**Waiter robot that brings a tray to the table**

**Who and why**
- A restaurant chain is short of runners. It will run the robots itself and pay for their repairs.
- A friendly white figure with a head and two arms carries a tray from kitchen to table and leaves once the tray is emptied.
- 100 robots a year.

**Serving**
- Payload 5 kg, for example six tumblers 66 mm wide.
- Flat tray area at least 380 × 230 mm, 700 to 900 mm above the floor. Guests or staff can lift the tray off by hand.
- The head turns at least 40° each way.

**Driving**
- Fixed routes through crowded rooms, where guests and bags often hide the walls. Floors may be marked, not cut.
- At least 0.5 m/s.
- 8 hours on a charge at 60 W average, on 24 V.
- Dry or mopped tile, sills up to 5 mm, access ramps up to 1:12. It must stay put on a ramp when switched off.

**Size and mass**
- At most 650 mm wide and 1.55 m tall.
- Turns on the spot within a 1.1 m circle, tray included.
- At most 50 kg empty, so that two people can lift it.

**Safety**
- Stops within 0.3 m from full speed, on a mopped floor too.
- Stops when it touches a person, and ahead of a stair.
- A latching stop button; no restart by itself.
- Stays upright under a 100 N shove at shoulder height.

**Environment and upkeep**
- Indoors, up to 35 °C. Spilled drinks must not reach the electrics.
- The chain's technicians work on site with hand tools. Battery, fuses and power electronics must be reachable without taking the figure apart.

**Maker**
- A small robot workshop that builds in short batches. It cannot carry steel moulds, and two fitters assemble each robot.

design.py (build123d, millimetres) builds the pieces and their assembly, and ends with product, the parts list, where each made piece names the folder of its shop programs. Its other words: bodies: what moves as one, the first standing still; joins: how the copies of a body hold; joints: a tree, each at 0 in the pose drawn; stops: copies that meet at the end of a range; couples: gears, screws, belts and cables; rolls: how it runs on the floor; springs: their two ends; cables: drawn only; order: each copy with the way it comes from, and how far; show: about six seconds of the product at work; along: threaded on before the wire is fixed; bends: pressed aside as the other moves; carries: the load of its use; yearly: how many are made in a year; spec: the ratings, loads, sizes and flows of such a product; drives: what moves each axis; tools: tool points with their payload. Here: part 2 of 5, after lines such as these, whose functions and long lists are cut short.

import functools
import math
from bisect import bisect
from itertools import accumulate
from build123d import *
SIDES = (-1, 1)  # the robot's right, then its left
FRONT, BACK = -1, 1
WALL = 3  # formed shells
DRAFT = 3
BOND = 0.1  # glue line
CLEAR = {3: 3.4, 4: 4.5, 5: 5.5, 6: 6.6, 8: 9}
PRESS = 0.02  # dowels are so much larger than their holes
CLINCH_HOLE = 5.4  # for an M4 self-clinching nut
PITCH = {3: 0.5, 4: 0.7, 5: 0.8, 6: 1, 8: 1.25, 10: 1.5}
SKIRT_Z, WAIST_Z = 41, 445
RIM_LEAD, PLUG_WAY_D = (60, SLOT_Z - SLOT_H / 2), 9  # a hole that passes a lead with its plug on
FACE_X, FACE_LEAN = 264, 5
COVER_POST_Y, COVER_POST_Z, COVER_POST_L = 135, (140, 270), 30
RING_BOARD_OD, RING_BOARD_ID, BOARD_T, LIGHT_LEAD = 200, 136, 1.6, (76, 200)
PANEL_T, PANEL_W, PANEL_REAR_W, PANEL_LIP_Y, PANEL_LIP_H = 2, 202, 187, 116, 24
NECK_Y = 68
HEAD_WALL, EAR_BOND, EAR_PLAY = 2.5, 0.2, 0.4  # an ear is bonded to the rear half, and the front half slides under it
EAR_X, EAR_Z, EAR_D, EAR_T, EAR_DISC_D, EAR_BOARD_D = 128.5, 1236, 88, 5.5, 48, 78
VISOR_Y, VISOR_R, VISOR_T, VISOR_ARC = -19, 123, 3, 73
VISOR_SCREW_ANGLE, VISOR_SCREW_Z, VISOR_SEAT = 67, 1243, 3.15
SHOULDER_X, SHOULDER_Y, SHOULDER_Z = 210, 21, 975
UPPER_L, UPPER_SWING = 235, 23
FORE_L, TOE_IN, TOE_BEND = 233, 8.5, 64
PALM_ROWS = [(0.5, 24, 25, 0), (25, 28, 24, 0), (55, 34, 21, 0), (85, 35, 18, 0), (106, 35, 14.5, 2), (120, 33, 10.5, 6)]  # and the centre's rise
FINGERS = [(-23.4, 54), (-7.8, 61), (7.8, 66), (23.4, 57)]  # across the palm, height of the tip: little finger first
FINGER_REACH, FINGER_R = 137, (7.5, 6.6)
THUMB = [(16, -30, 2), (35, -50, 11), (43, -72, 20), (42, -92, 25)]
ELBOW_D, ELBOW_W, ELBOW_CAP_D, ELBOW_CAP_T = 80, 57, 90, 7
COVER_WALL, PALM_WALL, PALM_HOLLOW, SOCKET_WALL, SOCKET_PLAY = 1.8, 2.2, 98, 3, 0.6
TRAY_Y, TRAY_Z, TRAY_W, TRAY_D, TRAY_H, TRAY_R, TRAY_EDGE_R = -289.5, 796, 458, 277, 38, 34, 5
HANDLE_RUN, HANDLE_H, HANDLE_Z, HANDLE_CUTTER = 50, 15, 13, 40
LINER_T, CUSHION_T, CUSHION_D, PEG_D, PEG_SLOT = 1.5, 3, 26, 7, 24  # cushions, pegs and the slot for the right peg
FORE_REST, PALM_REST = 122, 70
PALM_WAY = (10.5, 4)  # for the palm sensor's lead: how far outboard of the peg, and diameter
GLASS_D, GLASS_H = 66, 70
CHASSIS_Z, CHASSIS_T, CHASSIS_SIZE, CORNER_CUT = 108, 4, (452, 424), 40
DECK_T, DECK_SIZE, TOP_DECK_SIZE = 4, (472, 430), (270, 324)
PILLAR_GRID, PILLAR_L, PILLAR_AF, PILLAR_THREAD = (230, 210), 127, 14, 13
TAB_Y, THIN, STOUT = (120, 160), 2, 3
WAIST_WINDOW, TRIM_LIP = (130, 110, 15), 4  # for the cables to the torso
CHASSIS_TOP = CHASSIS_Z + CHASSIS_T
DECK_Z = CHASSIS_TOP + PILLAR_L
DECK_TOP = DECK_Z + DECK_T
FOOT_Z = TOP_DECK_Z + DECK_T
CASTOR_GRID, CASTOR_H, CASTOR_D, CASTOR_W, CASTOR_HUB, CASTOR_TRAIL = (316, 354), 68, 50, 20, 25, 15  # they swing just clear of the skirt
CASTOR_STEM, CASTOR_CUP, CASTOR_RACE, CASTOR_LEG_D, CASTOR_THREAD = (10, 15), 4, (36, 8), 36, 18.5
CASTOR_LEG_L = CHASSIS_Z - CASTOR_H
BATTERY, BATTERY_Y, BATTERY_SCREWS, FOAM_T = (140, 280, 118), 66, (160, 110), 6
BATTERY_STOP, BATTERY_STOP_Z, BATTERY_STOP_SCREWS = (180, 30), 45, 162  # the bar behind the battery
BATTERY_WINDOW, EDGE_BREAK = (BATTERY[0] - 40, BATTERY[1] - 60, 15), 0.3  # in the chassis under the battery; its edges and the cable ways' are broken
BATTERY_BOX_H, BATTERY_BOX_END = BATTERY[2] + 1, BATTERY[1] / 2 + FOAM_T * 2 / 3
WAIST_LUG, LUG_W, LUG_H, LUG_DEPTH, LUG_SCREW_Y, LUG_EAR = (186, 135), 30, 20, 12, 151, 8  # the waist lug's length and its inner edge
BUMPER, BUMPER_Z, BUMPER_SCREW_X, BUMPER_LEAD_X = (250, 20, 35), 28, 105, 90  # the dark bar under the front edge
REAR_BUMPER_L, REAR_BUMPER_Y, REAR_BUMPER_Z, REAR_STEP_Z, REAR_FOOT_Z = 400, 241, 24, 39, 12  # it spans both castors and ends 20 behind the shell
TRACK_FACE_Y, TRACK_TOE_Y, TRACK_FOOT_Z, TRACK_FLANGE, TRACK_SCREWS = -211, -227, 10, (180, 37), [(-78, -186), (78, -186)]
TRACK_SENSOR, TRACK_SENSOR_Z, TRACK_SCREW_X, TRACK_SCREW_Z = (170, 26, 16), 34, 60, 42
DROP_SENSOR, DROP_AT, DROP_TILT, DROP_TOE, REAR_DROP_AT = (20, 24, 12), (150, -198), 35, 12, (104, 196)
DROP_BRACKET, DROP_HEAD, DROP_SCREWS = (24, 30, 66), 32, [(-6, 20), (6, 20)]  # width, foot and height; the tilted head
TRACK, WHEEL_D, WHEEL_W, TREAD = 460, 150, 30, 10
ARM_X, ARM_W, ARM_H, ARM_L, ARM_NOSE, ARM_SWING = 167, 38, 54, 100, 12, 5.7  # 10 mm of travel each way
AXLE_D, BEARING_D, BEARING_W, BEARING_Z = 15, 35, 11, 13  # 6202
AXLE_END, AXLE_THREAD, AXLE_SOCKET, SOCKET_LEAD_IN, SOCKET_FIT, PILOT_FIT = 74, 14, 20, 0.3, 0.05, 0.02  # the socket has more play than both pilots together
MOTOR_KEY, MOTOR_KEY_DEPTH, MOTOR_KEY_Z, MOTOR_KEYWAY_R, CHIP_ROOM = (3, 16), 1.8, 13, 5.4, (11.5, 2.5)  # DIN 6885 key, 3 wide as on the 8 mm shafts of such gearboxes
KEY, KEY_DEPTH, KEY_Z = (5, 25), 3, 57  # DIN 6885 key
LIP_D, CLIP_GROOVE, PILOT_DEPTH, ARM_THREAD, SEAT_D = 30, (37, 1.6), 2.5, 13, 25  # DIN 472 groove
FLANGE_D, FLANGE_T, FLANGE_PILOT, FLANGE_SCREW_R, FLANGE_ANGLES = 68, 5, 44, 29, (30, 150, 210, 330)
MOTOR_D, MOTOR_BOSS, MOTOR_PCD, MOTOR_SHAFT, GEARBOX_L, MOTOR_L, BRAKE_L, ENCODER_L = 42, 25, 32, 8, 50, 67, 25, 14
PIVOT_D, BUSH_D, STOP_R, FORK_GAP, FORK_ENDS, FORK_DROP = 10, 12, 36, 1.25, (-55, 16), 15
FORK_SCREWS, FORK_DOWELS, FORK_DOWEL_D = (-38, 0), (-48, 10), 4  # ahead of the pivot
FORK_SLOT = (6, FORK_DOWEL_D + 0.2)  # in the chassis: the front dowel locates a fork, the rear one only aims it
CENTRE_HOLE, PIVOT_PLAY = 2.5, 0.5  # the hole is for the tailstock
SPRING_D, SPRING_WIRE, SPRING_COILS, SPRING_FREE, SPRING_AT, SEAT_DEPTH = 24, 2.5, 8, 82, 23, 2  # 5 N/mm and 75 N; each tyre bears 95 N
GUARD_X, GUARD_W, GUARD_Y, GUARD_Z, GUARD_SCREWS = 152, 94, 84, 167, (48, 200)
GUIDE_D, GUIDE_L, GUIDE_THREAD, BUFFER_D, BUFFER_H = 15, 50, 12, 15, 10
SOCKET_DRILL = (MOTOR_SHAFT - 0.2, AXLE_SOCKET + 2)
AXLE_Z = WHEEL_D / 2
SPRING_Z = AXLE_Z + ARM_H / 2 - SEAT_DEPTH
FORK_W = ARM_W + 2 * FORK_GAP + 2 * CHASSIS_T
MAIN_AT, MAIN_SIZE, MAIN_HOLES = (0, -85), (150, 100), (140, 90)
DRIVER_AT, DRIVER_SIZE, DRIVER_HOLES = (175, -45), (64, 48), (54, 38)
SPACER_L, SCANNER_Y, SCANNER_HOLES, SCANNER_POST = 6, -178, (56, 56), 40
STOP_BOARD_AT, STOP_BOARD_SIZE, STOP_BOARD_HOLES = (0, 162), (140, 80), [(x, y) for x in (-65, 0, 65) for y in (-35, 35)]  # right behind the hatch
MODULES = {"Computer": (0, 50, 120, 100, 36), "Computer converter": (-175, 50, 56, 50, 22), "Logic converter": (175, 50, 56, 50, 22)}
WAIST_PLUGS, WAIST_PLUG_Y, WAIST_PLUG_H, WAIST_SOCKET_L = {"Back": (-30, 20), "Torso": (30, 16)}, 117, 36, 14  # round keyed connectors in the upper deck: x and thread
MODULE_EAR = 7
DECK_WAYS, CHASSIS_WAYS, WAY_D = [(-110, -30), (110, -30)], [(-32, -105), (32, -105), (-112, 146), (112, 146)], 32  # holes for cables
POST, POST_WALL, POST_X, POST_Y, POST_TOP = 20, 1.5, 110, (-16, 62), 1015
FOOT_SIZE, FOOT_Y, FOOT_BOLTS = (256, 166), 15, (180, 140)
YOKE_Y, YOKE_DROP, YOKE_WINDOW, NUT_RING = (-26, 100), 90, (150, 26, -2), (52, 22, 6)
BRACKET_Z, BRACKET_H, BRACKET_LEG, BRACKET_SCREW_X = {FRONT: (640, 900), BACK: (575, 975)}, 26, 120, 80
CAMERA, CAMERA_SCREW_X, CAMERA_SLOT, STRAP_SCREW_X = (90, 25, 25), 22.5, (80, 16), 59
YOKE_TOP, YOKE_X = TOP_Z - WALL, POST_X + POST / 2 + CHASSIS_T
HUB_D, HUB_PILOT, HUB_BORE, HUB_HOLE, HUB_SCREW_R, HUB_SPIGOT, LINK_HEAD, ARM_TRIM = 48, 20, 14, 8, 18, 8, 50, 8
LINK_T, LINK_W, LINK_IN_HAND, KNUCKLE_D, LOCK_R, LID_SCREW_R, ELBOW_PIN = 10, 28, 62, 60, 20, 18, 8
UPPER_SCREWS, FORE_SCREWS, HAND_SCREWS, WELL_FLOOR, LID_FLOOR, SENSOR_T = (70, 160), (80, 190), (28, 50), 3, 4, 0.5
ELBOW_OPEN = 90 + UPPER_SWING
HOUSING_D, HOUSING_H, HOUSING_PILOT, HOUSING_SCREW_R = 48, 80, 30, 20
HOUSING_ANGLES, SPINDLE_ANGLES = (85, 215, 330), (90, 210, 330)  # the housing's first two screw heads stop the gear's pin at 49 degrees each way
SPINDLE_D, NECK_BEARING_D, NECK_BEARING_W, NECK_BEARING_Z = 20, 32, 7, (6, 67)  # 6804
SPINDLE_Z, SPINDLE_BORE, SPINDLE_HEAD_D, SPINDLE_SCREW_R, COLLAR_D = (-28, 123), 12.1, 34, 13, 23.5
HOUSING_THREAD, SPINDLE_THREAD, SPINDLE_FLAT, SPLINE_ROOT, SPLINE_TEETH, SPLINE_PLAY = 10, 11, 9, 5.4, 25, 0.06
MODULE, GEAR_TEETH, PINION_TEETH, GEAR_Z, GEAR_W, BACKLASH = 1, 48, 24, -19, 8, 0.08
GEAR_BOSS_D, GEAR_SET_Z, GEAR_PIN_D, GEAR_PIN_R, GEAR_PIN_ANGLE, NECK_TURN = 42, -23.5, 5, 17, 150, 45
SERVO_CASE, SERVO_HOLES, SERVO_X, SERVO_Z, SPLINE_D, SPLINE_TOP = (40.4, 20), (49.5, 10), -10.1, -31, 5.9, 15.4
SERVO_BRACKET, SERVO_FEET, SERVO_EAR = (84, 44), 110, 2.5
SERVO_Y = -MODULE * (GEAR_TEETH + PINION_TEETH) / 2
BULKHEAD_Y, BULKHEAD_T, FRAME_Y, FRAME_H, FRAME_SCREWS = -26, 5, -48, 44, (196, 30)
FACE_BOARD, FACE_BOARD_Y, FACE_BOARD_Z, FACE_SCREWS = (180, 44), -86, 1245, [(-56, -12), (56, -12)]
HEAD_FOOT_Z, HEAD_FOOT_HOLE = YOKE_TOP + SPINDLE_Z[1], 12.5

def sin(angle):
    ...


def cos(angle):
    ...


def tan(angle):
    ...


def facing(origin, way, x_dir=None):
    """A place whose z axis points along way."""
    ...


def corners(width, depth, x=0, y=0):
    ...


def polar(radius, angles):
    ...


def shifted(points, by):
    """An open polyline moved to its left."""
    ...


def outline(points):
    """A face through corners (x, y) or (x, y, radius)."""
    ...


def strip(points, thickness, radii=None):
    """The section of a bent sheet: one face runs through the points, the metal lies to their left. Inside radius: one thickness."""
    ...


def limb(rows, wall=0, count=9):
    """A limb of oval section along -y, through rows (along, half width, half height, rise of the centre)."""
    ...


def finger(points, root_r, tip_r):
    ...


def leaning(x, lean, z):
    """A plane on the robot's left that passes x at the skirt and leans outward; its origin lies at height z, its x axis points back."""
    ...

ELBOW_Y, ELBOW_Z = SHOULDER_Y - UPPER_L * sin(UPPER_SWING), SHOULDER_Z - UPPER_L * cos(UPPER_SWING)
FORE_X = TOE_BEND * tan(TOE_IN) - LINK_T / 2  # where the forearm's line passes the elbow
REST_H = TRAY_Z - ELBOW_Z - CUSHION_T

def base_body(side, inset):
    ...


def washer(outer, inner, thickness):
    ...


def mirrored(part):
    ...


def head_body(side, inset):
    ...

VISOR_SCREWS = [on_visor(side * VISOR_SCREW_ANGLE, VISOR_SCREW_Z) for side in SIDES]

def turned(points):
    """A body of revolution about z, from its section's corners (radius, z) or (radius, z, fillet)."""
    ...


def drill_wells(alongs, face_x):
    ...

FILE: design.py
def palm_hollow():
    """Open at the wrist, and parted by a web that holds the link and carries the tray's rest."""
    with BuildPart() as hollow:
        add(limb(PALM_ROWS, PALM_WALL, count=12))
        split(bisect_by=Plane.XZ.offset(PALM_HOLLOW), keep=Keep.BOTTOM)
        with Locations((0, 9 - HAND_SCREWS[0], 0)):
            Box(LINK_T + 2 * SOCKET_WALL, PALM_REST - 10, 80, align=(Align.CENTER, Align.MAX, Align.CENTER), mode=Mode.SUBTRACT)
        with BuildSketch(Plane.YZ), Locations(*[(-along, 0) for along in HAND_SCREWS]):
            Circle(6)
        extrude(amount=-50, mode=Mode.SUBTRACT)
    return hollow.part


@functools.cache
def hand_shape():
    with BuildPart() as palm:
        add(limb(PALM_ROWS, count=12))
        fillet(palm.faces().sort_by(Axis.Y)[0].edges(), 3)
        for x, tip in FINGERS:
            reach = FINGER_REACH - x * tan(TOE_IN)
            add(finger([(x, -90, -1), (x, -118, 6), (x, 1 - reach, 22), (x, -2 - reach, 40), (x, -0.5 - reach, tip)], *FINGER_R))
        add(finger(THUMB, 12, 8.5))
        with Locations((0, -PALM_REST, REST_H - SENSOR_T)):
            Cylinder(CUSHION_D / 2 + 1, 28, align=(Align.CENTER, Align.CENTER, Align.MAX))
        with Locations((PALM_WAY[0], -PALM_REST, REST_H)):
            Cylinder(PALM_WAY[1] / 2, 40, mode=Mode.SUBTRACT)
        with Locations((0, -PALM_REST, REST_H)):
            peg = CUSHION_T + WALL - 0.3
            add(turned([(0, -1), (PEG_D / 2, -1), (PEG_D / 2, peg - 1), (PEG_D / 2 - 1, peg), (0, peg)]))  # locates the tray
        with Locations((SOCKET_PLAY / 2, 0, 0)):
            Box(LINK_T + SOCKET_PLAY, 2 * (LINK_IN_HAND + 1), LINK_W + SOCKET_PLAY, mode=Mode.SUBTRACT)
        add(palm_hollow(), mode=Mode.SUBTRACT)
        drill_wells(HAND_SCREWS, -LINK_T / 2)
    return palm.part


def make_left_hand():
    with BuildPart() as left:
        add(hand_shape())
    return left.part


def make_right_hand():
    return mirrored(hand_shape())


def make_elbow_cup():
    """Snaps over the lid's barb on ramps of 45 degrees, and pulls off by its rim to reach the elbow's screws."""
    out, half, rim, room = ELBOW_D / 2, ELBOW_W / 2, ELBOW_CAP_D / 2, ELBOW_D / 2 - COVER_WALL
    with BuildPart() as cup:
        add(turned([(out, -half), (out, half), (rim, half, 1), (rim, half + 4, 2.5), (22, half + ELBOW_CAP_T, 120), (0, half + ELBOW_CAP_T), (0, half + 3),
                    (room, half + 1), (room, 8.4 - half), (room + 0.8, 7.2 - half), (room + 0.8, 5.2 - half), (room, 4.4 - half), (room, -half)]))
        with PolarLocations(out, 2, -ELBOW_OPEN / 2, 2 * ELBOW_OPEN), Locations((0, 0, LINK_T + 7)):
            Box(20, LINK_W + 14, ELBOW_W, align=(Align.CENTER, Align.CENTER, Align.MAX), mode=Mode.SUBTRACT)
    return cup.part


def make_elbow_lid():
    out, half, skirt = ELBOW_D / 2, ELBOW_W / 2, ELBOW_D / 2 - COVER_WALL - 0.2
    with BuildPart() as lid:
        add(turned([(0, -half - 2.5), (out, -half - 2.5, 2), (out, -half), (skirt, -half), (skirt, 4.4 - half), (skirt + 0.8, 5.2 - half), (skirt + 0.8, 6 - half),
                    (skirt, 8 - half), (skirt, -12), (skirt - 1.6, -12), (skirt - 1.6, -half), (0, -half)]))
        with BuildSketch(Plane.XY.offset(-LINK_T)), Locations(*polar(LID_SCREW_R, (0, 180))):
            Circle(6)
        extrude(amount=LINK_T - half)
        with Locations(Plane((0, 0, -half - 2.5), z_dir=(0, 0, -1))), Locations(*polar(LID_SCREW_R, (0, 180))):
            CounterBoreHole(CLEAR[4] / 2, 4, half + 2.5 - LINK_T - LID_FLOOR)
    return lid.part


# Tray

def tray_body(inset, height=TRAY_H):
    with BuildPart() as body:
        for z in (inset, height):
            less = (TRAY_H - z) * tan(DRAFT) + inset / cos(DRAFT)
            with BuildSketch(Plane.XY.offset(z)):
                RectangleRounded(TRAY_W - 2 * less, TRAY_D - 2 * less, TRAY_R - less)
        loft(ruled=True)
        fillet(body.faces().sort_by(Axis.Z)[0].edges(), TRAY_EDGE_R + WALL - inset)
    return body.part


HANDLE_X = TRAY_W / 2 + 9
PEGS = [(side * (SHOULDER_X + FORE_X - (FORE_L + PALM_REST) * sin(TOE_IN)), ELBOW_Y - (FORE_L + PALM_REST) * cos(TOE_IN) - TRAY_Y) for side in SIDES]


def make_tray():
    with BuildPart() as tray:
        add(tray_body(0))
        add(tray_body(WALL, TRAY_H + 5), mode=Mode.SUBTRACT)
        with BuildSketch(Plane.XY.offset(HANDLE_Z)), Locations(*[(side * HANDLE_X, 0) for side in SIDES]):
            SlotCenterToCenter(HANDLE_RUN, HANDLE_CUTTER, rotation=90)
        extrude(amount=HANDLE_H, mode=Mode.SUBTRACT)
        with BuildSketch():
            with Locations(PEGS[0]):
                SlotOverall(PEG_SLOT, PEG_D + 1)  # takes up 8 mm each way in the distance between the hands
            with Locations(PEGS[1]):
                Circle(PEG_D / 2 + 0.5)
        extrude(amount=2 * WALL, mode=Mode.SUBTRACT)
    return tray.part


def make_tray_liner():
    with BuildPart() as liner:
        with BuildSketch():
            RectangleRounded(TRAY_W - 20, TRAY_D - 20, TRAY_R - 10)
        extrude(amount=LINER_T)
    return liner.part


def make_cushion():
    return washer(CUSHION_D, PEG_D + 0.5, CUSHION_T)


def make_tumbler():
    out = GLASS_D / 2
    return turned([(0, 0), (out - 3, 0, 3), (out, GLASS_H, 0.9), (out - 2, GLASS_H, 0.9), (out - 5, 9, 4), (0, 9)])


# Lugs bonded into the shells

def lug_seat(side, z):
    """The screw of a side lug, on the outer face of a tab on the robot's left."""
    return Location(leaning(FACE_X, FACE_LEAN, z)) * Pos(side * LUG_SCREW_Y, 0, -WALL - COVER_POST_L)


def side_lug(z):
    """Follows the inside of the shell at its left front. Its ear reaches into the side opening, where it is screwed to a tab from outside."""
    edge = LUG_SCREW_Y - TAB_Y[1] - 1
    plan = [(LUG_EAR, 0), (LUG_EAR, WALL), (edge + 1, WALL), (edge + 1, LUG_DEPTH), (edge - LUG_W, LUG_DEPTH), (edge - LUG_W, -LUG_DEPTH), (edge, -LUG_DEPTH), (edge, 0)]
    with BuildPart() as block:
        extrude(lug_seat(FRONT, z) * (Plane.XZ * outline(plan)), LUG_H / 2, both=True)
        add(base_body(FRONT, WALL + BOND), mode=Mode.INTERSECT)
        with Locations(lug_seat(FRONT, z)):
            Cylinder(CLEAR[4] / 2, 4 * WALL, mode=Mode.SUBTRACT)
    return block.part


def waist_lug(side):
    """A pocketed bar that slides onto the upper deck and bears the shell's shoulder."""
    length, y = WAIST_LUG[0], side * (WAIST_LUG[1] + 50)
    with BuildPart() as pocket:
        with Locations((0, y, FOOT_Z + WALL)):
            Box(length - 2 * WALL, 200, LUG_H, align=(Align.CENTER, Align.CENTER, Align.MIN))
        add(base_body(side, 2 * WALL + BOND), mode=Mode.INTERSECT)
    with BuildPart() as block:
        with Locations((0, y, FOOT_Z)):
            Box(length, 100, LUG_H, align=(Align.CENTER, Align.CENTER, Align.MIN))
        add(base_body(side, WALL + BOND), mode=Mode.INTERSECT)
        add(pocket.part, mode=Mode.SUBTRACT)
    return block.part


def make_left_lower_lug():
    return side_lug(COVER_POST_Z[0])


def make_right_lower_lug():
    return mirrored(side_lug(COVER_POST_Z[0]))


def make_left_upper_lug():
    return side_lug(COVER_POST_Z[1])


def make_right_upper_lug():
    return mirrored(side_lug(COVER_POST_Z[1]))


def make_front_waist_lug():
    return waist_lug(FRONT)


def make_rear_waist_lug():
    return waist_lug(BACK)


def make_face_frame():
    with BuildPart() as frame:
        with BuildSketch(Plane.XZ.offset(-BULKHEAD_Y)), Locations((0, VISOR_SCREW_Z)):
            Rectangle(280, FRAME_H)
        extrude(amount=BULKHEAD_Y - FRAME_Y)
        add(head_body(FRONT, HEAD_WALL + BOND), mode=Mode.INTERSECT)
        with Locations((0, BULKHEAD_Y, VISOR_SCREW_Z)):
            Box(FRAME_SCREWS[0] - 14, 2 * (BULKHEAD_Y - FRAME_Y - 2.5), FRAME_H - 5, mode=Mode.SUBTRACT)
        with Locations(*[place * Pos(0, 0, -VISOR_SEAT) for place in VISOR_SCREWS]):
            Box(12, 14, 22, align=(Align.CENTER, Align.CENTER, Align.MAX))
            Box(8, 10, 24, align=(Align.CENTER, Align.CENTER, Align.MAX))
        extrude(Plane.XY.offset(VISOR_SCREW_Z) * outline([(-108, FRAME_Y + 1), (-108, FRAME_Y - 10), (-94, FRAME_Y - 10), (-94, FRAME_Y + 1)]), 7, both=True)
        extrude(Plane.XY.offset(VISOR_SCREW_Z) * outline([(108, FRAME_Y + 1), (108, FRAME_Y - 10), (94, FRAME_Y - 10), (94, FRAME_Y + 1)]), 7, both=True)
        with Locations(*[place * Pos(0, 0, -VISOR_T) for place in VISOR_SCREWS]):
            Cylinder(2.5, 20, mode=Mode.SUBTRACT)
        with BuildSketch(Plane.XZ.offset(-FRAME_Y)), Locations(*[(x, FACE_BOARD_Z + z) for x, z in FACE_SCREWS]):
            Circle(4.5)
        extrude(amount=FRAME_Y - FACE_BOARD_Y)
        with BuildSketch(Plane.XZ.offset(-FACE_BOARD_Y)), Locations(*[(x, FACE_BOARD_Z + z) for x, z in FACE_SCREWS]):
            Circle(1.15)
        extrude(amount=-12, mode=Mode.SUBTRACT)
        with BuildSketch(Plane.XZ.offset(-BULKHEAD_Y)), Locations(*corners(*FRAME_SCREWS, y=VISOR_SCREW_Z)):
            Circle(CLEAR[4] / 2)
        extrude(amount=BULKHEAD_Y - FRAME_Y, mode=Mode.SUBTRACT)
    return frame.part


def make_nape_frame():
    face, x = BULKHEAD_Y + BULKHEAD_T, FRAME_SCREWS[0] / 2
    half = [(x - 7, 19), (x - 7, face), (x + 7, face), (x + 7, 2), (140, 2), (140, 22)]
    with BuildPart() as frame:
        extrude(Plane.XY.offset(VISOR_SCREW_Z) * outline(half + [(-u, v) for u, v in half[::-1]]), FRAME_H / 2, both=True)
        add(head_body(BACK, HEAD_WALL + BOND).fuse(Solid.make_box(2 * x + 20, 40, 100, Plane((-x - 10, -35, VISOR_SCREW_Z - 50)))), mode=Mode.INTERSECT)
        with BuildSketch(Plane.XZ.offset(-face)), Locations(*corners(*FRAME_SCREWS, y=VISOR_SCREW_Z)):
            Circle(2.5)
        extrude(amount=-10, mode=Mode.SUBTRACT)
    return frame.part


# Chassis, decks and brackets

def cut_holes(points, d, plane=Plane.XY):
    for x, y in points:
        add(Solid.make_cylinder(d / 2, 24, Plane(plane.from_local_coords((x, y, -12)), plane.x_dir, plane.z_dir)), mode=Mode.SUBTRACT)


def cut_threads(places, d, depth):
    """Blind tapped holes, drilled three pitches deeper than the thread."""
    for place in places:
        add(place * Solid.make_cylinder(d / 2, depth, Plane(z_dir=(0, 0, -1), origin=(0, 0, 0))), mode=Mode.SUBTRACT)
        add(place * Solid.make_cylinder((d - PITCH[d]) / 2, depth + 3 * PITCH[d], Plane(z_dir=(0, 0, -1), origin=(0, 0, 0))), mode=Mode.SUBTRACT)


def tabbed_plate(size, thickness, level, post_z):
    """A deck with cut corners and four upturned tabs for the side covers' posts and the base shells' lugs."""
    x, y = size[0] / 2, size[1] / 2
    half = [(x - CORNER_CUT, -y, 8), (x, CORNER_CUT - y, 8), (x, y - CORNER_CUT, 8), (x - CORNER_CUT, y, 8)]
    face_x = lambda z: FACE_X + (z - SKIRT_Z) * tan(FACE_LEAN) - (WALL + COVER_POST_L) / cos(FACE_LEAN)
    tab = strip([(x - 10, 0), (face_x(level), 0), (face_x(post_z + 15), post_z + 15 - level)], thickness, [thickness + 1])
    with BuildPart() as plate:
        extrude(outline(half + [(-u, -v, r) for u, v, r in half]), thickness)
        for turn in (0, 180):
            for side in SIDES:
                extrude(Rot(0, 0, turn) * (Plane.XZ.offset(side * sum(TAB_Y) / 2) * tab), (TAB_Y[1] - TAB_Y[0]) / 2, both=True)
            with Locations(Pos(0, 0, -level) * Rot(0, 0, turn) * Location(leaning(FACE_X, FACE_LEAN, post_z)) * Pos(0, 0, -WALL - COVER_POST_L)):
                with Locations(*[(side * y, 0) for side in SIDES for y in (COVER_POST_Y, LUG_SCREW_Y)]):
                    Cylinder(2, 4 * thickness, mode=Mode.SUBTRACT)
    return plate.part


CASTORS = corners(*CASTOR_GRID)
PILLARS = corners(*PILLAR_GRID)
FORK_BOLTS, FORK_PINS = [[(side * (ARM_X + ARM_W / 2), -ARM_L - along) for side in SIDES for along in alongs] for alongs in (FORK_SCREWS, FORK_DOWELS)]
GUARD_BOLTS = [p for side in SIDES for p in corners(*GUARD_SCREWS, side * (ARM_X + ARM_W / 2))]
BATTERY_BOLTS = corners(*BATTERY_SCREWS, y=BATTERY_Y)
BUMPER_BOLTS = [(way * x, way * y) for way in (1, -1) for x, y in TRACK_SCREWS]
REAR_DROPS = [(side * REAR_DROP_AT[0], REAR_DROP_AT[1]) for side in SIDES]
DROP_FEET = [Pos(side * DROP_AT[0], DROP_AT[1], DECK_TOP) * Rot(0, 0, side * DROP_TOE) for side in SIDES]
DROP_BOLTS = [tuple((foot * Pos(*p)).position)[:2] for foot in DROP_FEET for p in DROP_SCREWS]
BOARD_POSTS = corners(*MAIN_HOLES, *MAIN_AT) + [p for side in SIDES for p in corners(*DRIVER_HOLES, side * DRIVER_AT[0], DRIVER_AT[1])]
BOARD_POSTS += [(STOP_BOARD_AT[0] + x, STOP_BOARD_AT[1] + y) for x, y in STOP_BOARD_HOLES]
SCANNER_POSTS = corners(*SCANNER_HOLES, y=SCANNER_Y)
MODULE_SCREWS = [(x + side * (width / 2 + MODULE_EAR), y) for x, y, width, *_ in MODULES.values() for side in SIDES]


def make_chassis():
    edge, arm, wheel = CHASSIS_SIZE[0] / 2 + 10, ARM_X - 12, ARM_X + ARM_W + 6
    bay = outline([(arm, -42, 6), (wheel, -42), (wheel, -80, 4), (edge, -80), (edge, 80), (wheel, 80, 4), (wheel, 42), (arm, 42, 6)])
    rear_pins, front_pins = FORK_PINS[::2], FORK_PINS[1::2]
    with BuildPart() as plate:
        add(tabbed_plate(CHASSIS_SIZE, CHASSIS_T, CHASSIS_Z, COVER_POST_Z[0]))
        for turn in (0, 180):
            extrude(Rot(0, 0, turn) * bay, CHASSIS_T, mode=Mode.SUBTRACT)
        with BuildSketch(), Locations((0, BATTERY_Y)):
            RectangleRounded(*BATTERY_WINDOW)
        extrude(amount=CHASSIS_T, mode=Mode.SUBTRACT)
        cut_holes(CHASSIS_WAYS, WAY_D)
        cut_holes(CASTORS, CASTOR_STEM[0] + 0.5)
        cut_holes(PILLARS, CLEAR[6])
        cut_holes(FORK_BOLTS, CLEAR[5])
        cut_holes(front_pins, FORK_DOWEL_D + 0.05)
        with BuildSketch(), Locations(*rear_pins):
            SlotOverall(*FORK_SLOT, rotation=90)
        extrude(amount=CHASSIS_T, mode=Mode.SUBTRACT)
        cut_holes(REAR_DROPS, CLEAR[3])
        cut_holes(GUARD_BOLTS + BATTERY_BOLTS, 4)
        cut_holes(BUMPER_BOLTS, 5)
    return plate.part


def make_lower_deck():
    with BuildPart() as plate:
        add(tabbed_plate(DECK_SIZE, DECK_T, DECK_Z, COVER_POST_Z[1]))
        cut_holes(PILLARS, CLEAR[6])
        cut_holes(DECK_WAYS, WAY_D)
        cut_holes(BOARD_POSTS + SCANNER_POSTS + DROP_BOLTS, 3)
        cut_holes(MODULE_SCREWS, 4)
    return plate.part


def make_upper_deck():
    with BuildPart() as plate:
        with BuildSketch():
            RectangleRounded(*TOP_DECK_SIZE, 20)
            with Locations((0, FOOT_Y)):
                RectangleRounded(*WAIST_WINDOW, mode=Mode.SUBTRACT)
        extrude(amount=DECK_T)
        cut_holes(PILLARS, CLEAR[6])
        cut_holes(corners(*FOOT_BOLTS, y=FOOT_Y), CLEAR[8])
        for x, d in WAIST_PLUGS.values():
            cut_holes([(x, WAIST_PLUG_Y)], d + 0.3)
    return plate.part


def make_pillar():
    with BuildPart() as bar:
        with BuildSketch():
            RegularPolygon(PILLAR_AF / 2, 6, major_radius=False)
        extrude(amount=PILLAR_L)
        cut_threads([Pos(0, 0, PILLAR_L), Rot(180, 0, 0)], 6, PILLAR_THREAD)
    return bar.part


def make_castor_leg():
    """Takes the castor's stem from below, and a screw through the chassis from above."""
    with BuildPart() as leg:
        add(washer(CASTOR_LEG_D, CASTOR_STEM[0] - PITCH[CASTOR_STEM[0]], CASTOR_LEG_L))
        cut_threads([Pos(0, 0, CASTOR_LEG_L), Rot(180, 0, 0)], CASTOR_STEM[0], CASTOR_THREAD)
    return leg.part


def hat(inside, height, foot, thickness=THIN):
    """The section of a top-hat bracket that stands on y = 0."""
    x = inside / 2
    return strip([(-x - foot, 0), (-x, 0), (-x, height), (x, height), (x, 0), (x + foot, 0)], thickness)


def make_battery_box():
    """A tunnel that is open toward the hatch, with a tab across its front and an ear on each side for the battery's stop."""
    width, front, height, ear = BATTERY[0] + 1, -BATTERY[1] / 2, BATTERY_BOX_H, BATTERY_STOP[0] / 2
    with BuildPart() as box:
        extrude(Plane.XZ * hat(width, height, 24), -front - 6, both=True)
        with BuildSketch(Plane.YZ):
            Rectangle(BATTERY[1], 16)
            Rectangle(BATTERY_SCREWS[1] + 24, 16, mode=Mode.SUBTRACT)
        extrude(amount=width, both=True, mode=Mode.SUBTRACT)
        extrude(Plane.YZ * strip([(front, height - 30), (front, height), (0, height)], THIN), 20, both=True)
        for line in ([(ear, BATTERY_BOX_END), (width / 2, BATTERY_BOX_END), (width / 2, 0)], [(-width / 2, 0), (-width / 2, BATTERY_BOX_END), (-ear, BATTERY_BOX_END)]):
            extrude(Plane.XY.offset(BATTERY_STOP_Z) * strip(line, THIN), BATTERY_STOP[1] / 2, both=True)
        cut_holes(corners(*BATTERY_SCREWS), CLEAR[4])
        cut_holes([(side * BATTERY_STOP_SCREWS / 2, BATTERY_STOP_Z) for side in SIDES], CLINCH_HOLE, Plane.XZ.offset(-BATTERY_BOX_END))
    return box.part


def make_battery_stop():
    with BuildPart() as bar:
        with BuildSketch():
            RectangleRounded(*BATTERY_STOP, 4)
        extrude(amount=DECK_T)
        cut_holes([(side * BATTERY_STOP_SCREWS / 2, 0) for side in SIDES], CLEAR[5])
    return bar.part


def make_battery_pad():
    with BuildPart() as pad:
        with BuildSketch():
            RectangleRounded(BATTERY[0] - 30, BATTERY_STOP[1] - 4, 3)
        extrude(amount=FOAM_T)
    return pad.part


def make_wheel_guard():
    """Stands over the swing arm's middle plane, and reaches out over the tyre."""
    with BuildPart() as guard:
        extrude(Plane.YZ.offset(GUARD_X - ARM_X - ARM_W / 2) * hat(2 * GUARD_Y, GUARD_Z - CHASSIS_TOP, 26), GUARD_W, dir=(1, 0, 0))
        with BuildSketch(), Locations(*[(0, side * (GUARD_Y + 26)) for side in SIDES]):
            SlotOverall(34, 14, rotation=90)  # clears the fork's screw
        extrude(amount=THIN, mode=Mode.SUBTRACT)
        cut_holes(corners(*GUARD_SCREWS), CLEAR[4])
        cut_holes([(SPRING_AT - ARM_W / 2, 0)], CLEAR[4], Plane.XY.offset(GUARD_Z - CHASSIS_TOP))
    return guard.part

def edge_bracket(line, thickness, bumper_y, bumper_z):
    """Hangs under the chassis' front edge and carries a bumper. line: the bends below its flange."""
    web, face, top, low = Plane.XZ.offset(-TRACK_FACE_Y), Plane.XZ.offset(-bumper_y), TRACK_FLANGE[0] / 2, BUMPER[0] / 2 - 6
    half = [(top, CHASSIS_Z), (top, CHASSIS_Z - 24), (low, TRACK_SCREW_Z + 8, 10), (low, 0)]
    with BuildPart() as bracket:
        extrude(Plane.YZ * strip([(TRACK_FACE_Y + TRACK_FLANGE[1], CHASSIS_Z), (TRACK_FACE_Y, CHASSIS_Z), *line], thickness), low, both=True)
        extrude(web * outline(half + [(-x, *rest) for x, *rest in half[::-1]]), 50, both=True, mode=Mode.INTERSECT)
        with BuildSketch(web), Locations((0, 70)):
            RectangleRounded(110, 32, 10)
        extrude(amount=-thickness, mode=Mode.SUBTRACT)
        cut_holes(TRACK_SCREWS, CLEAR[5], Plane.XY.offset(CHASSIS_Z))
        cut_holes([(side * BUMPER_SCREW_X, bumper_z) for side in SIDES], CLEAR[4], face)
        cut_holes([(BUMPER_LEAD_X, bumper_z)], PLUG_WAY_D, face)
    return bracket.part


def make_track_bracket():
    """Aluminium, so that it doesn't bend the tape's field at the track sensor."""
    toe = TRACK_FOOT_Z + DECK_T
    with BuildPart() as bracket:
        add(edge_bracket([(TRACK_FACE_Y, toe), (TRACK_TOE_Y, toe)], DECK_T, TRACK_FACE_Y, BUMPER_Z))
        fillet(bracket.edges().filter_by(Axis.Z).group_by(Axis.Y)[0], 6)
        cut_holes([(side * TRACK_SCREW_X, TRACK_SCREW_Z) for side in SIDES], CLEAR[3], Plane.XZ.offset(-TRACK_FACE_Y))
    return bracket.part


def make_rear_bracket():
    """Steps out under the skirt, and holds the rear bumper beyond the shell. Its lower edge is the rear toe."""
    with BuildPart() as bracket:
        add(edge_bracket([(TRACK_FACE_Y, REAR_STEP_Z), (-REAR_BUMPER_Y, REAR_STEP_Z), (-REAR_BUMPER_Y, REAR_FOOT_Z)], STOUT, -REAR_BUMPER_Y, REAR_BUMPER_Z))
        fillet(bracket.edges().filter_by(Axis.Y).group_by(Axis.Z)[0], 6)
    return bracket.part


DROP_SEAT = Pos(0, 0, DROP_BRACKET[2]) * Rot(90 + DROP_TILT, 0, 0) * Pos(0, DROP_HEAD - DROP_SENSOR[1] / 2 - 2, 0)


def make_drop_bracket():
    """Holds a drop sensor behind the slot, looking ahead and down."""
    width, foot, height = DROP_BRACKET
    with BuildPart() as bracket:
        extrude(Plane.YZ * strip([(-DROP_HEAD * sin(DROP_TILT), height + DROP_HEAD * cos(DROP_TILT)), (0, height), (0, 0), (foot, 0)], THIN), width / 2, both=True)
        cut_holes(DROP_SCREWS, CLEAR[3])
        cut_holes([(0, 0)], CLEAR[3], Plane(DROP_SEAT))
    return bracket.part


# Drive units

def arc_slot(radius, angle, swing, screw, width):
    """A curved slot in which a screw or pin can swing so far each way."""
    half = swing - math.degrees((width - screw) / 2 / radius)
    with BuildSketch() as slot:
        SlotArc(Edge.make_circle(radius, start_angle=angle - half, end_angle=angle + half), width)
    return slot.sketch


def swing_arm_outline():
    half = [(-36, -ARM_H / 2, 8), (24, -ARM_H / 2, 12), (48, -17, 30), (ARM_L + ARM_NOSE, -ARM_NOSE, 8)]
    return outline(half + [(x, -y, r) for x, y, r in half[::-1]])


def make_swing_arm():
    with BuildPart() as arm:
        extrude(swing_arm_outline(), ARM_W)
        seat, lip = BEARING_D / 2, BEARING_Z + 2 * BEARING_W
        groove, clip = CLIP_GROOVE[0] / 2, BEARING_Z - CLIP_GROOVE[1]
        add(turned([(0, 0), (FLANGE_PILOT / 2, 0), (FLANGE_PILOT / 2, PILOT_DEPTH), (seat + 0.5, PILOT_DEPTH), (seat, PILOT_DEPTH + 0.5), (seat, clip), (groove, clip),
                    (groove, BEARING_Z), (seat, BEARING_Z), (seat, lip), (LIP_D / 2, lip), (LIP_D / 2, ARM_W), (0, ARM_W)]), mode=Mode.SUBTRACT)
        with Locations((ARM_L, 0)):
            Cylinder(BUSH_D / 2, 2 * ARM_W, mode=Mode.SUBTRACT)
        with Locations((ARM_L - STOP_R, 0)):
            Cylinder(PIVOT_D / 2, 2 * ARM_W, mode=Mode.SUBTRACT)
        cut_threads([Pos(*p) * Rot(180, 0, 0) for p in polar(FLANGE_SCREW_R, FLANGE_ANGLES)], 5, ARM_THREAD)
        with Locations(*[facing((0, side * ARM_H / 2, SPRING_AT), (0, side, 0)) for side in SIDES]):
            Cylinder(SEAT_D / 2, 2 * SEAT_DEPTH, mode=Mode.SUBTRACT)
    return arm.part


MOTOR_SCREWS = polar(MOTOR_PCD / 2, (45, 135, 225, 315))


def flange_profiles():
    """The outside from the pilot down, and the bore from the motor's side up."""
    out, pilot, boss, way = FLANGE_D / 2, (FLANGE_PILOT - PILOT_FIT) / 2, (MOTOR_BOSS + PILOT_FIT) / 2, 10.75
    return [(pilot - 0.4, 2), (pilot, 1.6), (pilot, 0), (out, 0), (out, -FLANGE_T)], [(boss, -FLANGE_T), (boss, 3 - FLANGE_T), (way, 3 - FLANGE_T), (way, 2)]


def make_motor_flange():
    outside, bore = flange_profiles()
    with BuildPart() as flange:
        add(turned(outside + bore))
        cut_holes(polar(FLANGE_SCREW_R, FLANGE_ANGLES), CLEAR[5])
        with Locations(Plane.XY.offset(2)), Locations(*MOTOR_SCREWS):
            CounterSinkHole(CLEAR[4] / 2, 4.5, counter_sink_angle=90)
    return flange.part


def axle_profile():
    """Outside of the axle from the wheel's end: a slip fit for the hub, k6 for the bearings, then the head."""
    hub, seat, step = AXLE_D / 2 - 0.02, AXLE_D / 2 + 0.005, BEARING_Z + 2 * BEARING_W
    return [(hub - 0.5, AXLE_END), (hub, AXLE_END - 0.5), (hub, step + 1), (seat, step), (seat, BEARING_Z), (10, BEARING_Z), (10, 1)]


def make_axle():
    """Keyed at both ends. The gearbox's shaft is free to slide in the socket, whose keyway runs out into a groove."""
    socket, groove, run_out = (MOTOR_SHAFT + SOCKET_FIT) / 2, CHIP_ROOM[0] / 2, AXLE_SOCKET - CHIP_ROOM[1]
    with BuildPart() as axle:
        add(turned([(0, AXLE_END), *axle_profile(), (socket + SOCKET_LEAD_IN, 1), (socket, 1 + SOCKET_LEAD_IN), (socket, run_out), (groove, run_out), (groove, AXLE_SOCKET),
                    (SOCKET_DRILL[0] / 2, AXLE_SOCKET), (SOCKET_DRILL[0] / 2, SOCKET_DRILL[1]), (0, SOCKET_DRILL[1])]))
        with BuildSketch():
            Rectangle(MOTOR_KEYWAY_R, MOTOR_KEY[0], align=(Align.MIN, Align.CENTER))
        extrude(amount=run_out, mode=Mode.SUBTRACT)
        cut_threads([Pos(0, 0, AXLE_END)], 6, AXLE_THREAD)
        with BuildSketch(Plane.YZ.offset(AXLE_D / 2 - KEY_DEPTH)), Locations((0, KEY_Z)):
            SlotOverall(KEY[1], KEY[0], rotation=90)
        extrude(amount=KEY[0], mode=Mode.SUBTRACT)
    return axle.part


def make_wheel_washer():
    return washer(26, CLEAR[6], CHASSIS_T)


def make_pivot_fork():
    """Two dowels set its direction, and so the wheel's. The travel pin runs in its curved slots."""
    half, top, (back, front) = FORK_W / 2, CHASSIS_Z - AXLE_Z, FORK_ENDS
    with BuildPart() as fork:
        extrude(Plane.YZ * strip([(half, -FORK_DROP), (half, top), (-half, top), (-half, -FORK_DROP)], CHASSIS_T), -back, both=True)
        extrude(Plane.XZ * outline([(back, top), (back, -FORK_DROP, 8), (front, -FORK_DROP, 12), (front, top)]), FORK_W, both=True, mode=Mode.INTERSECT)
        with BuildSketch(Plane.XZ):
            Circle(PIVOT_D / 2)
            add(arc_slot(STOP_R, 180, ARM_SWING, PIVOT_D, PIVOT_D + 0.6))
        extrude(amount=FORK_W, both=True, mode=Mode.SUBTRACT)
        cut_holes([(along, 0) for along in FORK_SCREWS], 5, Plane.XY.offset(top))
        cut_holes([(along, 0) for along in FORK_DOWELS], FORK_DOWEL_D - PRESS, Plane.XY.offset(top))
    return fork.part


def pivot_pin_profile():
    shank, groove = PIVOT_D / 2 - 0.025, -FORK_W - PIVOT_PLAY
    return [(shank - 0.5, groove - 3), (shank, groove - 2.5), (shank, groove - 1.1), (4.8, groove - 1.1), (4.8, groove), (shank, groove), (shank, 0), (7, 0), (7, 2)]


def make_pivot_pin():
    profile = pivot_pin_profile()
    tip, top = profile[0][1], profile[-1][1]
    return turned([(0, tip + CENTRE_HOLE), (CENTRE_HOLE * tan(30), tip), *profile, (0, top)])


def make_spring():
    return washer(SPRING_D, SPRING_D - 2 * SPRING_WIRE, GUARD_Z - SPRING_Z)


def make_spring_guide():
    """Hangs from the wheel guard inside the spring, and carries the buffer."""
    with BuildPart() as guide:
        Cylinder(GUIDE_D / 2, GUIDE_L, align=(Align.CENTER, Align.CENTER, Align.MIN))
        cut_threads([Pos(0, 0, GUIDE_L), Rot(180, 0, 0)], 4, GUIDE_THREAD)
    return guide.part


# Torso frame and arm links

def make_foot_plate():
    with BuildPart() as plate:
        with BuildSketch():
            RectangleRounded(*FOOT_SIZE, 12)
            offset(RectangleRounded(*WAIST_WINDOW, mode=Mode.PRIVATE), TRIM_LIP + 3, mode=Mode.SUBTRACT)
        extrude(amount=CHASSIS_T)
        cut_holes(corners(*FOOT_BOLTS), CLEAR[8])
        cut_holes([(side * POST_X, y - FOOT_Y) for side in SIDES for y in POST_Y], 5)  # vents for the welded posts
    return plate.part


def make_post():
    with BuildPart() as post:
        with BuildSketch():
            RectangleRounded(POST, POST, 2 * POST_WALL)
            RectangleRounded(POST - 2 * POST_WALL, POST - 2 * POST_WALL, POST_WALL, mode=Mode.SUBTRACT)
        extrude(amount=POST_TOP - FOOT_Z - CHASSIS_T)
    return post.part


HUB_ANGLES = [angle - UPPER_SWING for angle in (45, 135, 225, 315)]
SERVO_BOLTS = [(SERVO_X + side * SERVO_FEET / 2, NECK_Y + SERVO_Y) for side in SIDES]
HOUSING_BOLTS = [(x, NECK_Y + y) for x, y in polar(HOUSING_SCREW_R, HOUSING_ANGLES)]


def make_yoke():
    with BuildPart() as yoke:
        extrude(Plane.XZ.offset(-YOKE_Y[1]) * strip([(YOKE_X, -YOKE_DROP), (YOKE_X, 0), (-YOKE_X, 0), (-YOKE_X, -YOKE_DROP)], CHASSIS_T), YOKE_Y[1] - YOKE_Y[0])
        with BuildSketch(Plane.YZ), Locations((SHOULDER_Y, SHOULDER_Z - YOKE_TOP)):
            Circle(HUB_PILOT / 2)
            with Locations(*polar(HUB_SCREW_R, HUB_ANGLES)):
                Circle(CLEAR[6] / 2)
        extrude(amount=YOKE_X, both=True, mode=Mode.SUBTRACT)
        with BuildSketch(), Locations((0, YOKE_WINDOW[2])):
            RectangleRounded(*YOKE_WINDOW[:2], 10)
        extrude(amount=-CHASSIS_T, mode=Mode.SUBTRACT)
        cut_holes([(0, NECK_Y)], HOUSING_PILOT + 0.2)
        cut_holes(HOUSING_BOLTS, CLEAR[4])
        cut_holes(SERVO_BOLTS, 3)
    return yoke.part


def make_nut_ring():
    """Welded inside the yoke: takes the shoulder's screws."""
    with BuildPart() as ring:
        add(washer(*NUT_RING))
        cut_holes(polar(HUB_SCREW_R, HUB_ANGLES), 6)
    return ring.part


def shell_bracket():
    half = POST_X - POST / 2
    with BuildPart() as bracket:
        extrude(Plane.XZ * strip([(half, -BRACKET_LEG), (half, 0), (-half, 0), (-half, -BRACKET_LEG)], STOUT), BRACKET_H / 2, both=True)
        with BuildSketch():
            SlotOverall(*CAMERA_SLOT)
        extrude(amount=-STOUT, mode=Mode.SUBTRACT)
    return bracket.part


def make_front_shell_bracket():
    with BuildPart() as bracket:
        add(shell_bracket())
        cut_holes([(side * STRAP_SCREW_X, 0) for side in SIDES], 3)
        cut_holes([(side * BRACKET_SCREW_X, 0) for side in SIDES], CLEAR[5])
    return bracket.part


def make_shell_bracket():
    with BuildPart() as bracket:
        add(shell_bracket())
        cut_holes([(side * BRACKET_SCREW_X, 0) for side in SIDES], 4)
    return bracket.part


STRAP_H = CAMERA[2] + 1


def make_camera_strap():
    with BuildPart() as strap:
        extrude(Plane.XZ * hat(CAMERA[0] + 6, STRAP_H, 18), BRACKET_H / 2, both=True)
        cut_holes([(side * STRAP_SCREW_X, 0) for side in SIDES], CLEAR[3])
        cut_holes([(side * CAMERA_SCREW_X, 0) for side in SIDES], CLEAR[3], Plane.XY.offset(STRAP_H))
        cut_holes([(0, 0)], 14, Plane.XY.offset(STRAP_H))  # for the USB plug
    return strap.part


def hub_profile():
    """A loose pilot for the yoke's cut hole, and a close one for the link's reamed hole."""
    length, loose, close = SHOULDER_X - YOKE_X, HUB_PILOT / 2 - 0.15, HUB_PILOT / 2 - 0.025
    tip = length + HUB_SPIGOT
    return [(loose - 0.5, -3.5), (loose, -3), (loose, 0), (HUB_D / 2, 0), (HUB_D / 2, length), (close, length), (close, tip - 0.5), (close - 0.5, tip)]


def make_shoulder_hub():
    profile = hub_profile()
    with BuildPart() as hub:
        add(turned([(HUB_BORE / 2, profile[0][1]), *profile, (HUB_BORE / 2, profile[-1][1])]))
        with Locations(*polar(HUB_SCREW_R, HUB_ANGLES)):
            Cylinder(HUB_HOLE / 2, 2 * SHOULDER_X, mode=Mode.SUBTRACT)
    return hub.part


def make_upper_link():
    """x points back and y up, as the arm hangs."""
    hang = 270 - UPPER_SWING
    (elbow,) = polar(UPPER_L, [hang])
    with BuildPart() as link:
        with BuildSketch() as plan:
            RectangleRounded(LINK_HEAD, LINK_HEAD, 9, hang)
            Rectangle(UPPER_L, LINK_W, hang, align=(Align.MIN, Align.CENTER))
            with Locations(elbow):
                Circle(KNUCKLE_D / 2)
            fillet([v for v in plan.vertices() if abs(abs(v.X * sin(hang) - v.Y * cos(hang)) - LINK_W / 2) < 0.01 and Vector(v).length > UPPER_L / 2], 8)
            for angle in HUB_ANGLES:
                add(arc_slot(HUB_SCREW_R, angle, ARM_TRIM, 6, 7.2), mode=Mode.SUBTRACT)
            with Locations(elbow):
                Circle(ELBOW_PIN / 2 + 0.025, mode=Mode.SUBTRACT)
                for angle in (90, 270):
                    add(arc_slot(LOCK_R, angle, ARM_TRIM, 6, 7.2), mode=Mode.SUBTRACT)
        extrude(amount=LINK_T)
        cut_holes([(0, 0)], HUB_PILOT)
        cut_holes([polar(along, [hang])[0] for along in UPPER_SCREWS], 4)
    return link.part


def forearm_line():
    return Pos(FORE_X, 0, 0) * Rot(0, 0, -TOE_IN)


def make_forearm_link():
    end = (forearm_line() * Pos(0, -FORE_L - LINK_IN_HAND, 0)).position
    centre = [(-LINK_T / 2, KNUCKLE_D), (-LINK_T / 2, -TOE_BEND), (end.X, end.Y)]
    with BuildPart() as link:
        extrude(strip(shifted(centre, -LINK_T / 2), LINK_T), KNUCKLE_D, both=True)
        with BuildSketch(Plane.YZ) as side_view:
            Circle(KNUCKLE_D / 2)
            Rectangle(2 * FORE_L, LINK_W, align=(Align.MAX, Align.CENTER))
            fillet([v for v in side_view.vertices() if -KNUCKLE_D < v.X < 0], 8)
        extrude(amount=100, both=True, mode=Mode.INTERSECT)
        cut_holes([(0, 0)], ELBOW_PIN - PRESS, Plane.YZ)
        cut_holes(polar(LOCK_R, (90, 270)), 6, Plane.YZ)
        cut_holes(polar(LID_SCREW_R, (0, 180)), 4, Plane.YZ)
        cut_holes([(-along, 0) for along in (*FORE_SCREWS, *(FORE_L + along for along in HAND_SCREWS))], 4, Plane(forearm_line() * Location(Plane.YZ)))
    return link.part


# Neck

def housing_profiles():
    """The outside from the bottom up, and the bore from the top down."""
    pilot, seat, clip = HOUSING_PILOT / 2, NECK_BEARING_D / 2, NECK_BEARING_Z[1] + NECK_BEARING_W
    return ([(pilot - 0.5, -3), (pilot, -2.5), (pilot, 0), (HOUSING_D / 2, 0), (HOUSING_D / 2, HOUSING_H - 1), (HOUSING_D / 2 - 1, HOUSING_H)],
            [(seat + 0.5, HOUSING_H), (seat, HOUSING_H - 0.5), (seat, clip + 1.3), (seat + 0.85, clip + 1.3), (seat + 0.85, clip), (seat, clip),
             (seat, NECK_BEARING_Z[0]), (13, NECK_BEARING_Z[0]), (13, -3)])


def make_neck_housing():
    outside, bore = housing_profiles()
    with BuildPart() as housing:
        add(turned(outside + bore))
        cut_threads([Pos(*p) * Rot(180, 0, 0) for p in polar(HOUSING_SCREW_R, HOUSING_ANGLES)], 4, HOUSING_THREAD)
    return housing.part


SPACER_SIZE = (NECK_BEARING_D - 0.2, 28, NECK_BEARING_Z[1] - NECK_BEARING_Z[0] - NECK_BEARING_W)


def make_bearing_spacer():
    return washer(*SPACER_SIZE)


def spindle_profile():
    slip, seat, (low, top) = SPINDLE_D / 2 - 0.02, SPINDLE_D / 2 + 0.005, SPINDLE_Z
    relief, shoulder = (z + NECK_BEARING_W for z in NECK_BEARING_Z)
    return [(slip - 0.5, low), (slip, low + 0.5), (slip, NECK_BEARING_Z[0] - 1), (seat, NECK_BEARING_Z[0]), (seat, relief), (slip, relief + 1),
            (slip, NECK_BEARING_Z[1] - 1), (seat, NECK_BEARING_Z[1]), (seat, shoulder), (COLLAR_D / 2, shoulder), (COLLAR_D / 2, HOUSING_H + 2),
            (SPINDLE_HEAD_D / 2, HOUSING_H + 2), (SPINDLE_HEAD_D / 2, top)]


def make_neck_spindle():
    with BuildPart() as spindle:
        add(turned([(SPINDLE_BORE / 2, SPINDLE_Z[0]), *spindle_profile(), (SPINDLE_BORE / 2, SPINDLE_Z[1])]))
        cut_threads([Pos(*p, SPINDLE_Z[1]) for p in polar(SPINDLE_SCREW_R, SPINDLE_ANGLES)], 4, SPINDLE_THREAD)
        with Locations((0, SPINDLE_FLAT + SPINDLE_D / 2, SPINDLE_Z[0])):
            Box(SPINDLE_D, SPINDLE_D, 2 * (GEAR_Z - SPINDLE_Z[0]), mode=Mode.SUBTRACT)  # flat for the set screw
    return spindle.part


def gear_outline(teeth):
    """Involute teeth of 20 degrees, with one on +x."""
    pitch = MODULE * teeth / 2
    base, root, tip = pitch * cos(20), pitch - 1.25 * MODULE, pitch + MODULE
    involute = lambda r: math.tan(a := math.acos(min(base / r, 1))) - a
    half = lambda r: math.degrees((math.pi * MODULE / 2 - BACKLASH) / (2 * pitch) + involute(pitch) - involute(r))
    at = lambda r, angle: Vector(r * cos(angle), r * sin(angle))
    radii, edges = [root + (tip - root) * k / 4 for k in range(5)], []
    for k in range(teeth):
        a, b = 360 * k / teeth, 360 * (k + 1) / teeth
        edges += [Edge.make_spline([at(r, a - half(r)) for r in radii]), Edge.make_line(at(tip, a - half(tip)), at(tip, a + half(tip))),
                  Edge.make_spline([at(r, a + half(r)) for r in radii[::-1]]), Edge.make_line(at(root, a + half(root)), at(root, b - half(root)))]
    return Face(Wire(edges))


(GEAR_PIN,) = polar(GEAR_PIN_R, [GEAR_PIN_ANGLE])


def make_neck_gear():
    with BuildPart() as gear:
        add(turned([(SPINDLE_D / 2, SPINDLE_Z[0]), (GEAR_BOSS_D / 2, SPINDLE_Z[0]), (GEAR_BOSS_D / 2, GEAR_Z), (COLLAR_D / 2, GEAR_Z),
                    (COLLAR_D / 2, NECK_BEARING_Z[0]), (SPINDLE_D / 2, NECK_BEARING_Z[0])]))
        extrude(Plane.XY.offset(GEAR_Z) * gear_outline(GEAR_TEETH), GEAR_W, dir=(0, 0, 1))
        Cylinder(SPINDLE_D / 2, 100, mode=Mode.SUBTRACT)
        cut_holes([GEAR_PIN], GEAR_PIN_D - PRESS, Plane.XY.offset(GEAR_Z))
        with BuildSketch(Plane.XZ), Locations((0, GEAR_SET_Z)):
            Circle(2.5)
        extrude(amount=-GEAR_BOSS_D, mode=Mode.SUBTRACT)
    return gear.part


SPLINE_DEPTH = SERVO_Z + SPLINE_TOP - GEAR_Z


def spline_corners(play=0):
    """The 25-tooth spline of a standard servo."""
    return [polar(((SPLINE_ROOT if k % 2 else SPLINE_D) + play) / 2, [180 * k / SPLINE_TEETH])[0] for k in range(2 * SPLINE_TEETH)]


def make_neck_pinion():
    with BuildPart() as pinion:
        extrude(gear_outline(PINION_TEETH), GEAR_W, dir=(0, 0, 1))
        extrude(outline(spline_corners(SPLINE_PLAY)), SPLINE_DEPTH, mode=Mode.SUBTRACT)
        Hole(CLEAR[3] / 2)
    return pinion.part


def make_servo_bracket():
    """Hangs from the yoke: z = 0 is its feet, and z points down."""
    depth = -SERVO_Z - CHASSIS_T
    with BuildPart() as bracket:
        extrude(Plane.XZ * hat(SERVO_BRACKET[0], depth, 20, STOUT), SERVO_BRACKET[1] / 2, both=True)
        with BuildSketch(Plane.XY.offset(depth)), Locations((0, -SERVO_CASE[1] / 2)):
            RectangleRounded(SERVO_CASE[0] + 0.5, 2 * SERVO_CASE[1] + 0.5, 0.8)  # open to one side: the servo slides in with its lead on
        extrude(amount=STOUT, mode=Mode.SUBTRACT)
        cut_holes(corners(*SERVO_HOLES), 3, Plane.XY.offset(depth))
        cut_holes([(side * SERVO_FEET / 2, 0) for side in SIDES], CLEAR[3])
    return bracket.part


def make_head_bracket():
    middle, wing = VISOR_SCREW_Z - HEAD_FOOT_Z, FRAME_SCREWS[0] / 2 + 9
    half = [(22, -1), (22, 14), (wing, middle - FRAME_H / 2 - 6, 8), (wing, middle + FRAME_H / 2 + 2, 6)]
    with BuildPart() as bracket:
        extrude(Plane.YZ * strip([(BULKHEAD_Y, 130), (BULKHEAD_Y, 0), (22, 0)], BULKHEAD_T, [1.5 * BULKHEAD_T]), 120, both=True)
        extrude(Plane.XZ * outline(half + [(-x, *rest) for x, *rest in half[::-1]]), 40, both=True, mode=Mode.INTERSECT)
        cut_holes([(0, 0)], HEAD_FOOT_HOLE)
        cut_holes(polar(SPINDLE_SCREW_R, SPINDLE_ANGLES), CLEAR[4])
        cut_holes(corners(*FRAME_SCREWS, y=middle), CLEAR[4] + 0.3, Plane.XZ.offset(-BULKHEAD_Y))
        cut_holes([(0, 46)], 30, Plane.XZ.offset(-BULKHEAD_Y))
    return bracket.part


# Circuit boards, bare

def board(size, holes):
    with BuildPart() as blank:
        with BuildSketch():
            RectangleRounded(*size, 3)
        extrude(amount=BOARD_T)
        cut_holes(holes, 3.2)
    return blank.part


def make_main_board():
    return board(MAIN_SIZE, corners(*MAIN_HOLES))


def make_driver_board():
    return board(DRIVER_SIZE, corners(*DRIVER_HOLES))


def make_stop_board():
    return board(STOP_BOARD_SIZE, STOP_BOARD_HOLES)


def make_face_board():
    return board(FACE_BOARD, FACE_SCREWS)


def make_ear_board():
    return washer(EAR_BOARD_D, 0, 1)


def make_ring_board():
    return washer(RING_BOARD_OD, RING_BOARD_ID, BOARD_T)


def make_ring_spacer():
    return washer(RING_BOARD_OD, RING_BOARD_OD - 14, PANEL_T)


# Bought parts

HEADS = {"ISO4762": {3: (5.5, 3, 2.5), 4: (7, 4, 3), 5: (8.5, 5, 4), 6: (10, 6, 5), 8: (13, 8, 6)},  # head diameter, height, socket
         "ISO7380": {3: (5.7, 1.65, 2), 4: (7.6, 2.2, 2.5), 5: (9.5, 2.75, 3), 6: (10.5, 3.3, 4), 8: (14, 4.4, 5), 10: (17.5, 5.5, 6)},
         "ISO10642": {4: (8.96, 2.48, 2.5)}, "TAPPING": {2.9: (5.5, 2.4, 1.8), 3.5: (6.6, 2.9, 2.2)}, "ISO4026": {5: (5, 0, 2.5)}}


@functools.cache
def screw(name):
    kind, size = name.split()
    d, length = map(float, size.lstrip("M").split("x"))
    across, high, socket = HEADS[kind][d]
    head = {"ISO4762": [(d / 2, 0), (across / 2, 0), (across / 2, 0.9 * high), (0.45 * across, high), (0, high)],
            "ISO10642": [(d / 2, -high), (across / 2, 0), (0, 0)], "ISO4026": [(d / 2, 0), (0, 0)]}.get(
        kind, [(d / 2, 0), (across / 2, 0), (across / 2, 0.2 * high), (0.36 * across, 0.75 * high), (0.22 * across, high), (0, high)])
    with BuildPart() as part:
        add(turned([(0, -length), (0.4 * d, -length), (d / 2, 0.12 * d - length), *head]))
        with BuildSketch(Plane.XY.offset(head[-1][1])):
            RegularPolygon(socket / 2, 6, major_radius=False)
        extrude(amount=-0.45 * d, mode=Mode.SUBTRACT)
    return part.part


def nut(d, flats, height):
    with BuildPart() as part:
        with BuildSketch():
            RegularPolygon(flats / 2, 6, major_radius=False)
            Circle(d / 2, mode=Mode.SUBTRACT)
        extrude(amount=height)
    return part.part


def lock_nut(d, flats, height, overall):
    with BuildPart() as part:
        add(nut(d, flats, height))
        add(turned([(d / 2, height), (0.47 * flats, height), (0.4 * flats, overall), (d / 2, overall)]))
    return part.part


def standoff(d, flats, length, stud):
    corner, relief = 0.59 * flats, d / 2 - 0.65 * PITCH[d]
    with BuildPart() as part:
        add(turned([(0, -stud), (d / 2 - 0.6 * PITCH[d], -stud), (d / 2, 0.6 * PITCH[d] - stud), (d / 2, -1.5 * PITCH[d]), (relief, -1.5 * PITCH[d]), (relief, 0),
                    (0.51 * flats, 0), (corner, 0.08 * flats), (corner, length - 0.08 * flats), (0.51 * flats, length), (d / 2, length), (d / 2, length - stud), (0, length - stud)]))
        with BuildSketch(Plane.XY.offset(-stud)):
            RegularPolygon(flats / 2, 6, major_radius=False, rotation=30)
        extrude(amount=stud + length, mode=Mode.INTERSECT)
    return part.part


def make_insert():
    return turned([(2, -6), (2.5, -6), (2.5, 0), (2, 0)])


def make_stud():
    return turned([(0, -25), (3, -25), (3, 0), (0, 0)])


def circlip(outer, inner, thickness, gap):
    with BuildPart() as ring:
        with BuildSketch():
            Circle(outer / 2)
            Circle(inner / 2, mode=Mode.SUBTRACT)
            Rectangle(gap, outer, align=(Align.CENTER, Align.MAX), mode=Mode.SUBTRACT)
        extrude(amount=thickness)
    return ring.part


def make_bush():
    return turned([(PIVOT_D / 2, 1), (9, 1), (9, 0), (BUSH_D / 2, 0), (BUSH_D / 2, -8.2), (BUSH_D / 2 - 0.3, -9), (PIVOT_D / 2, -9)])


def parallel_key(width, length):
    with BuildPart() as key:
        with BuildSketch():
            SlotOverall(length, width)
        extrude(amount=width)
    return key.part


def make_buffer():
    plate = BUFFER_D / 2 - 1
    return turned([(0, -BUFFER_H), (0.42 * BUFFER_D, -BUFFER_H, 0.9), (BUFFER_D / 2, 0), (plate, 0), (plate, -1.5), (0, -1.5)])


def make_buffer_stud():
    plate = BUFFER_D / 2 - 1
    return turned([(0, -1.5), (plate, -1.5), (plate, 0), (2, 0), (2, 9.6), (1.6, 10), (0, 10)])


WHEEL_Z = TRACK / 2 - ARM_X - WHEEL_W / 2
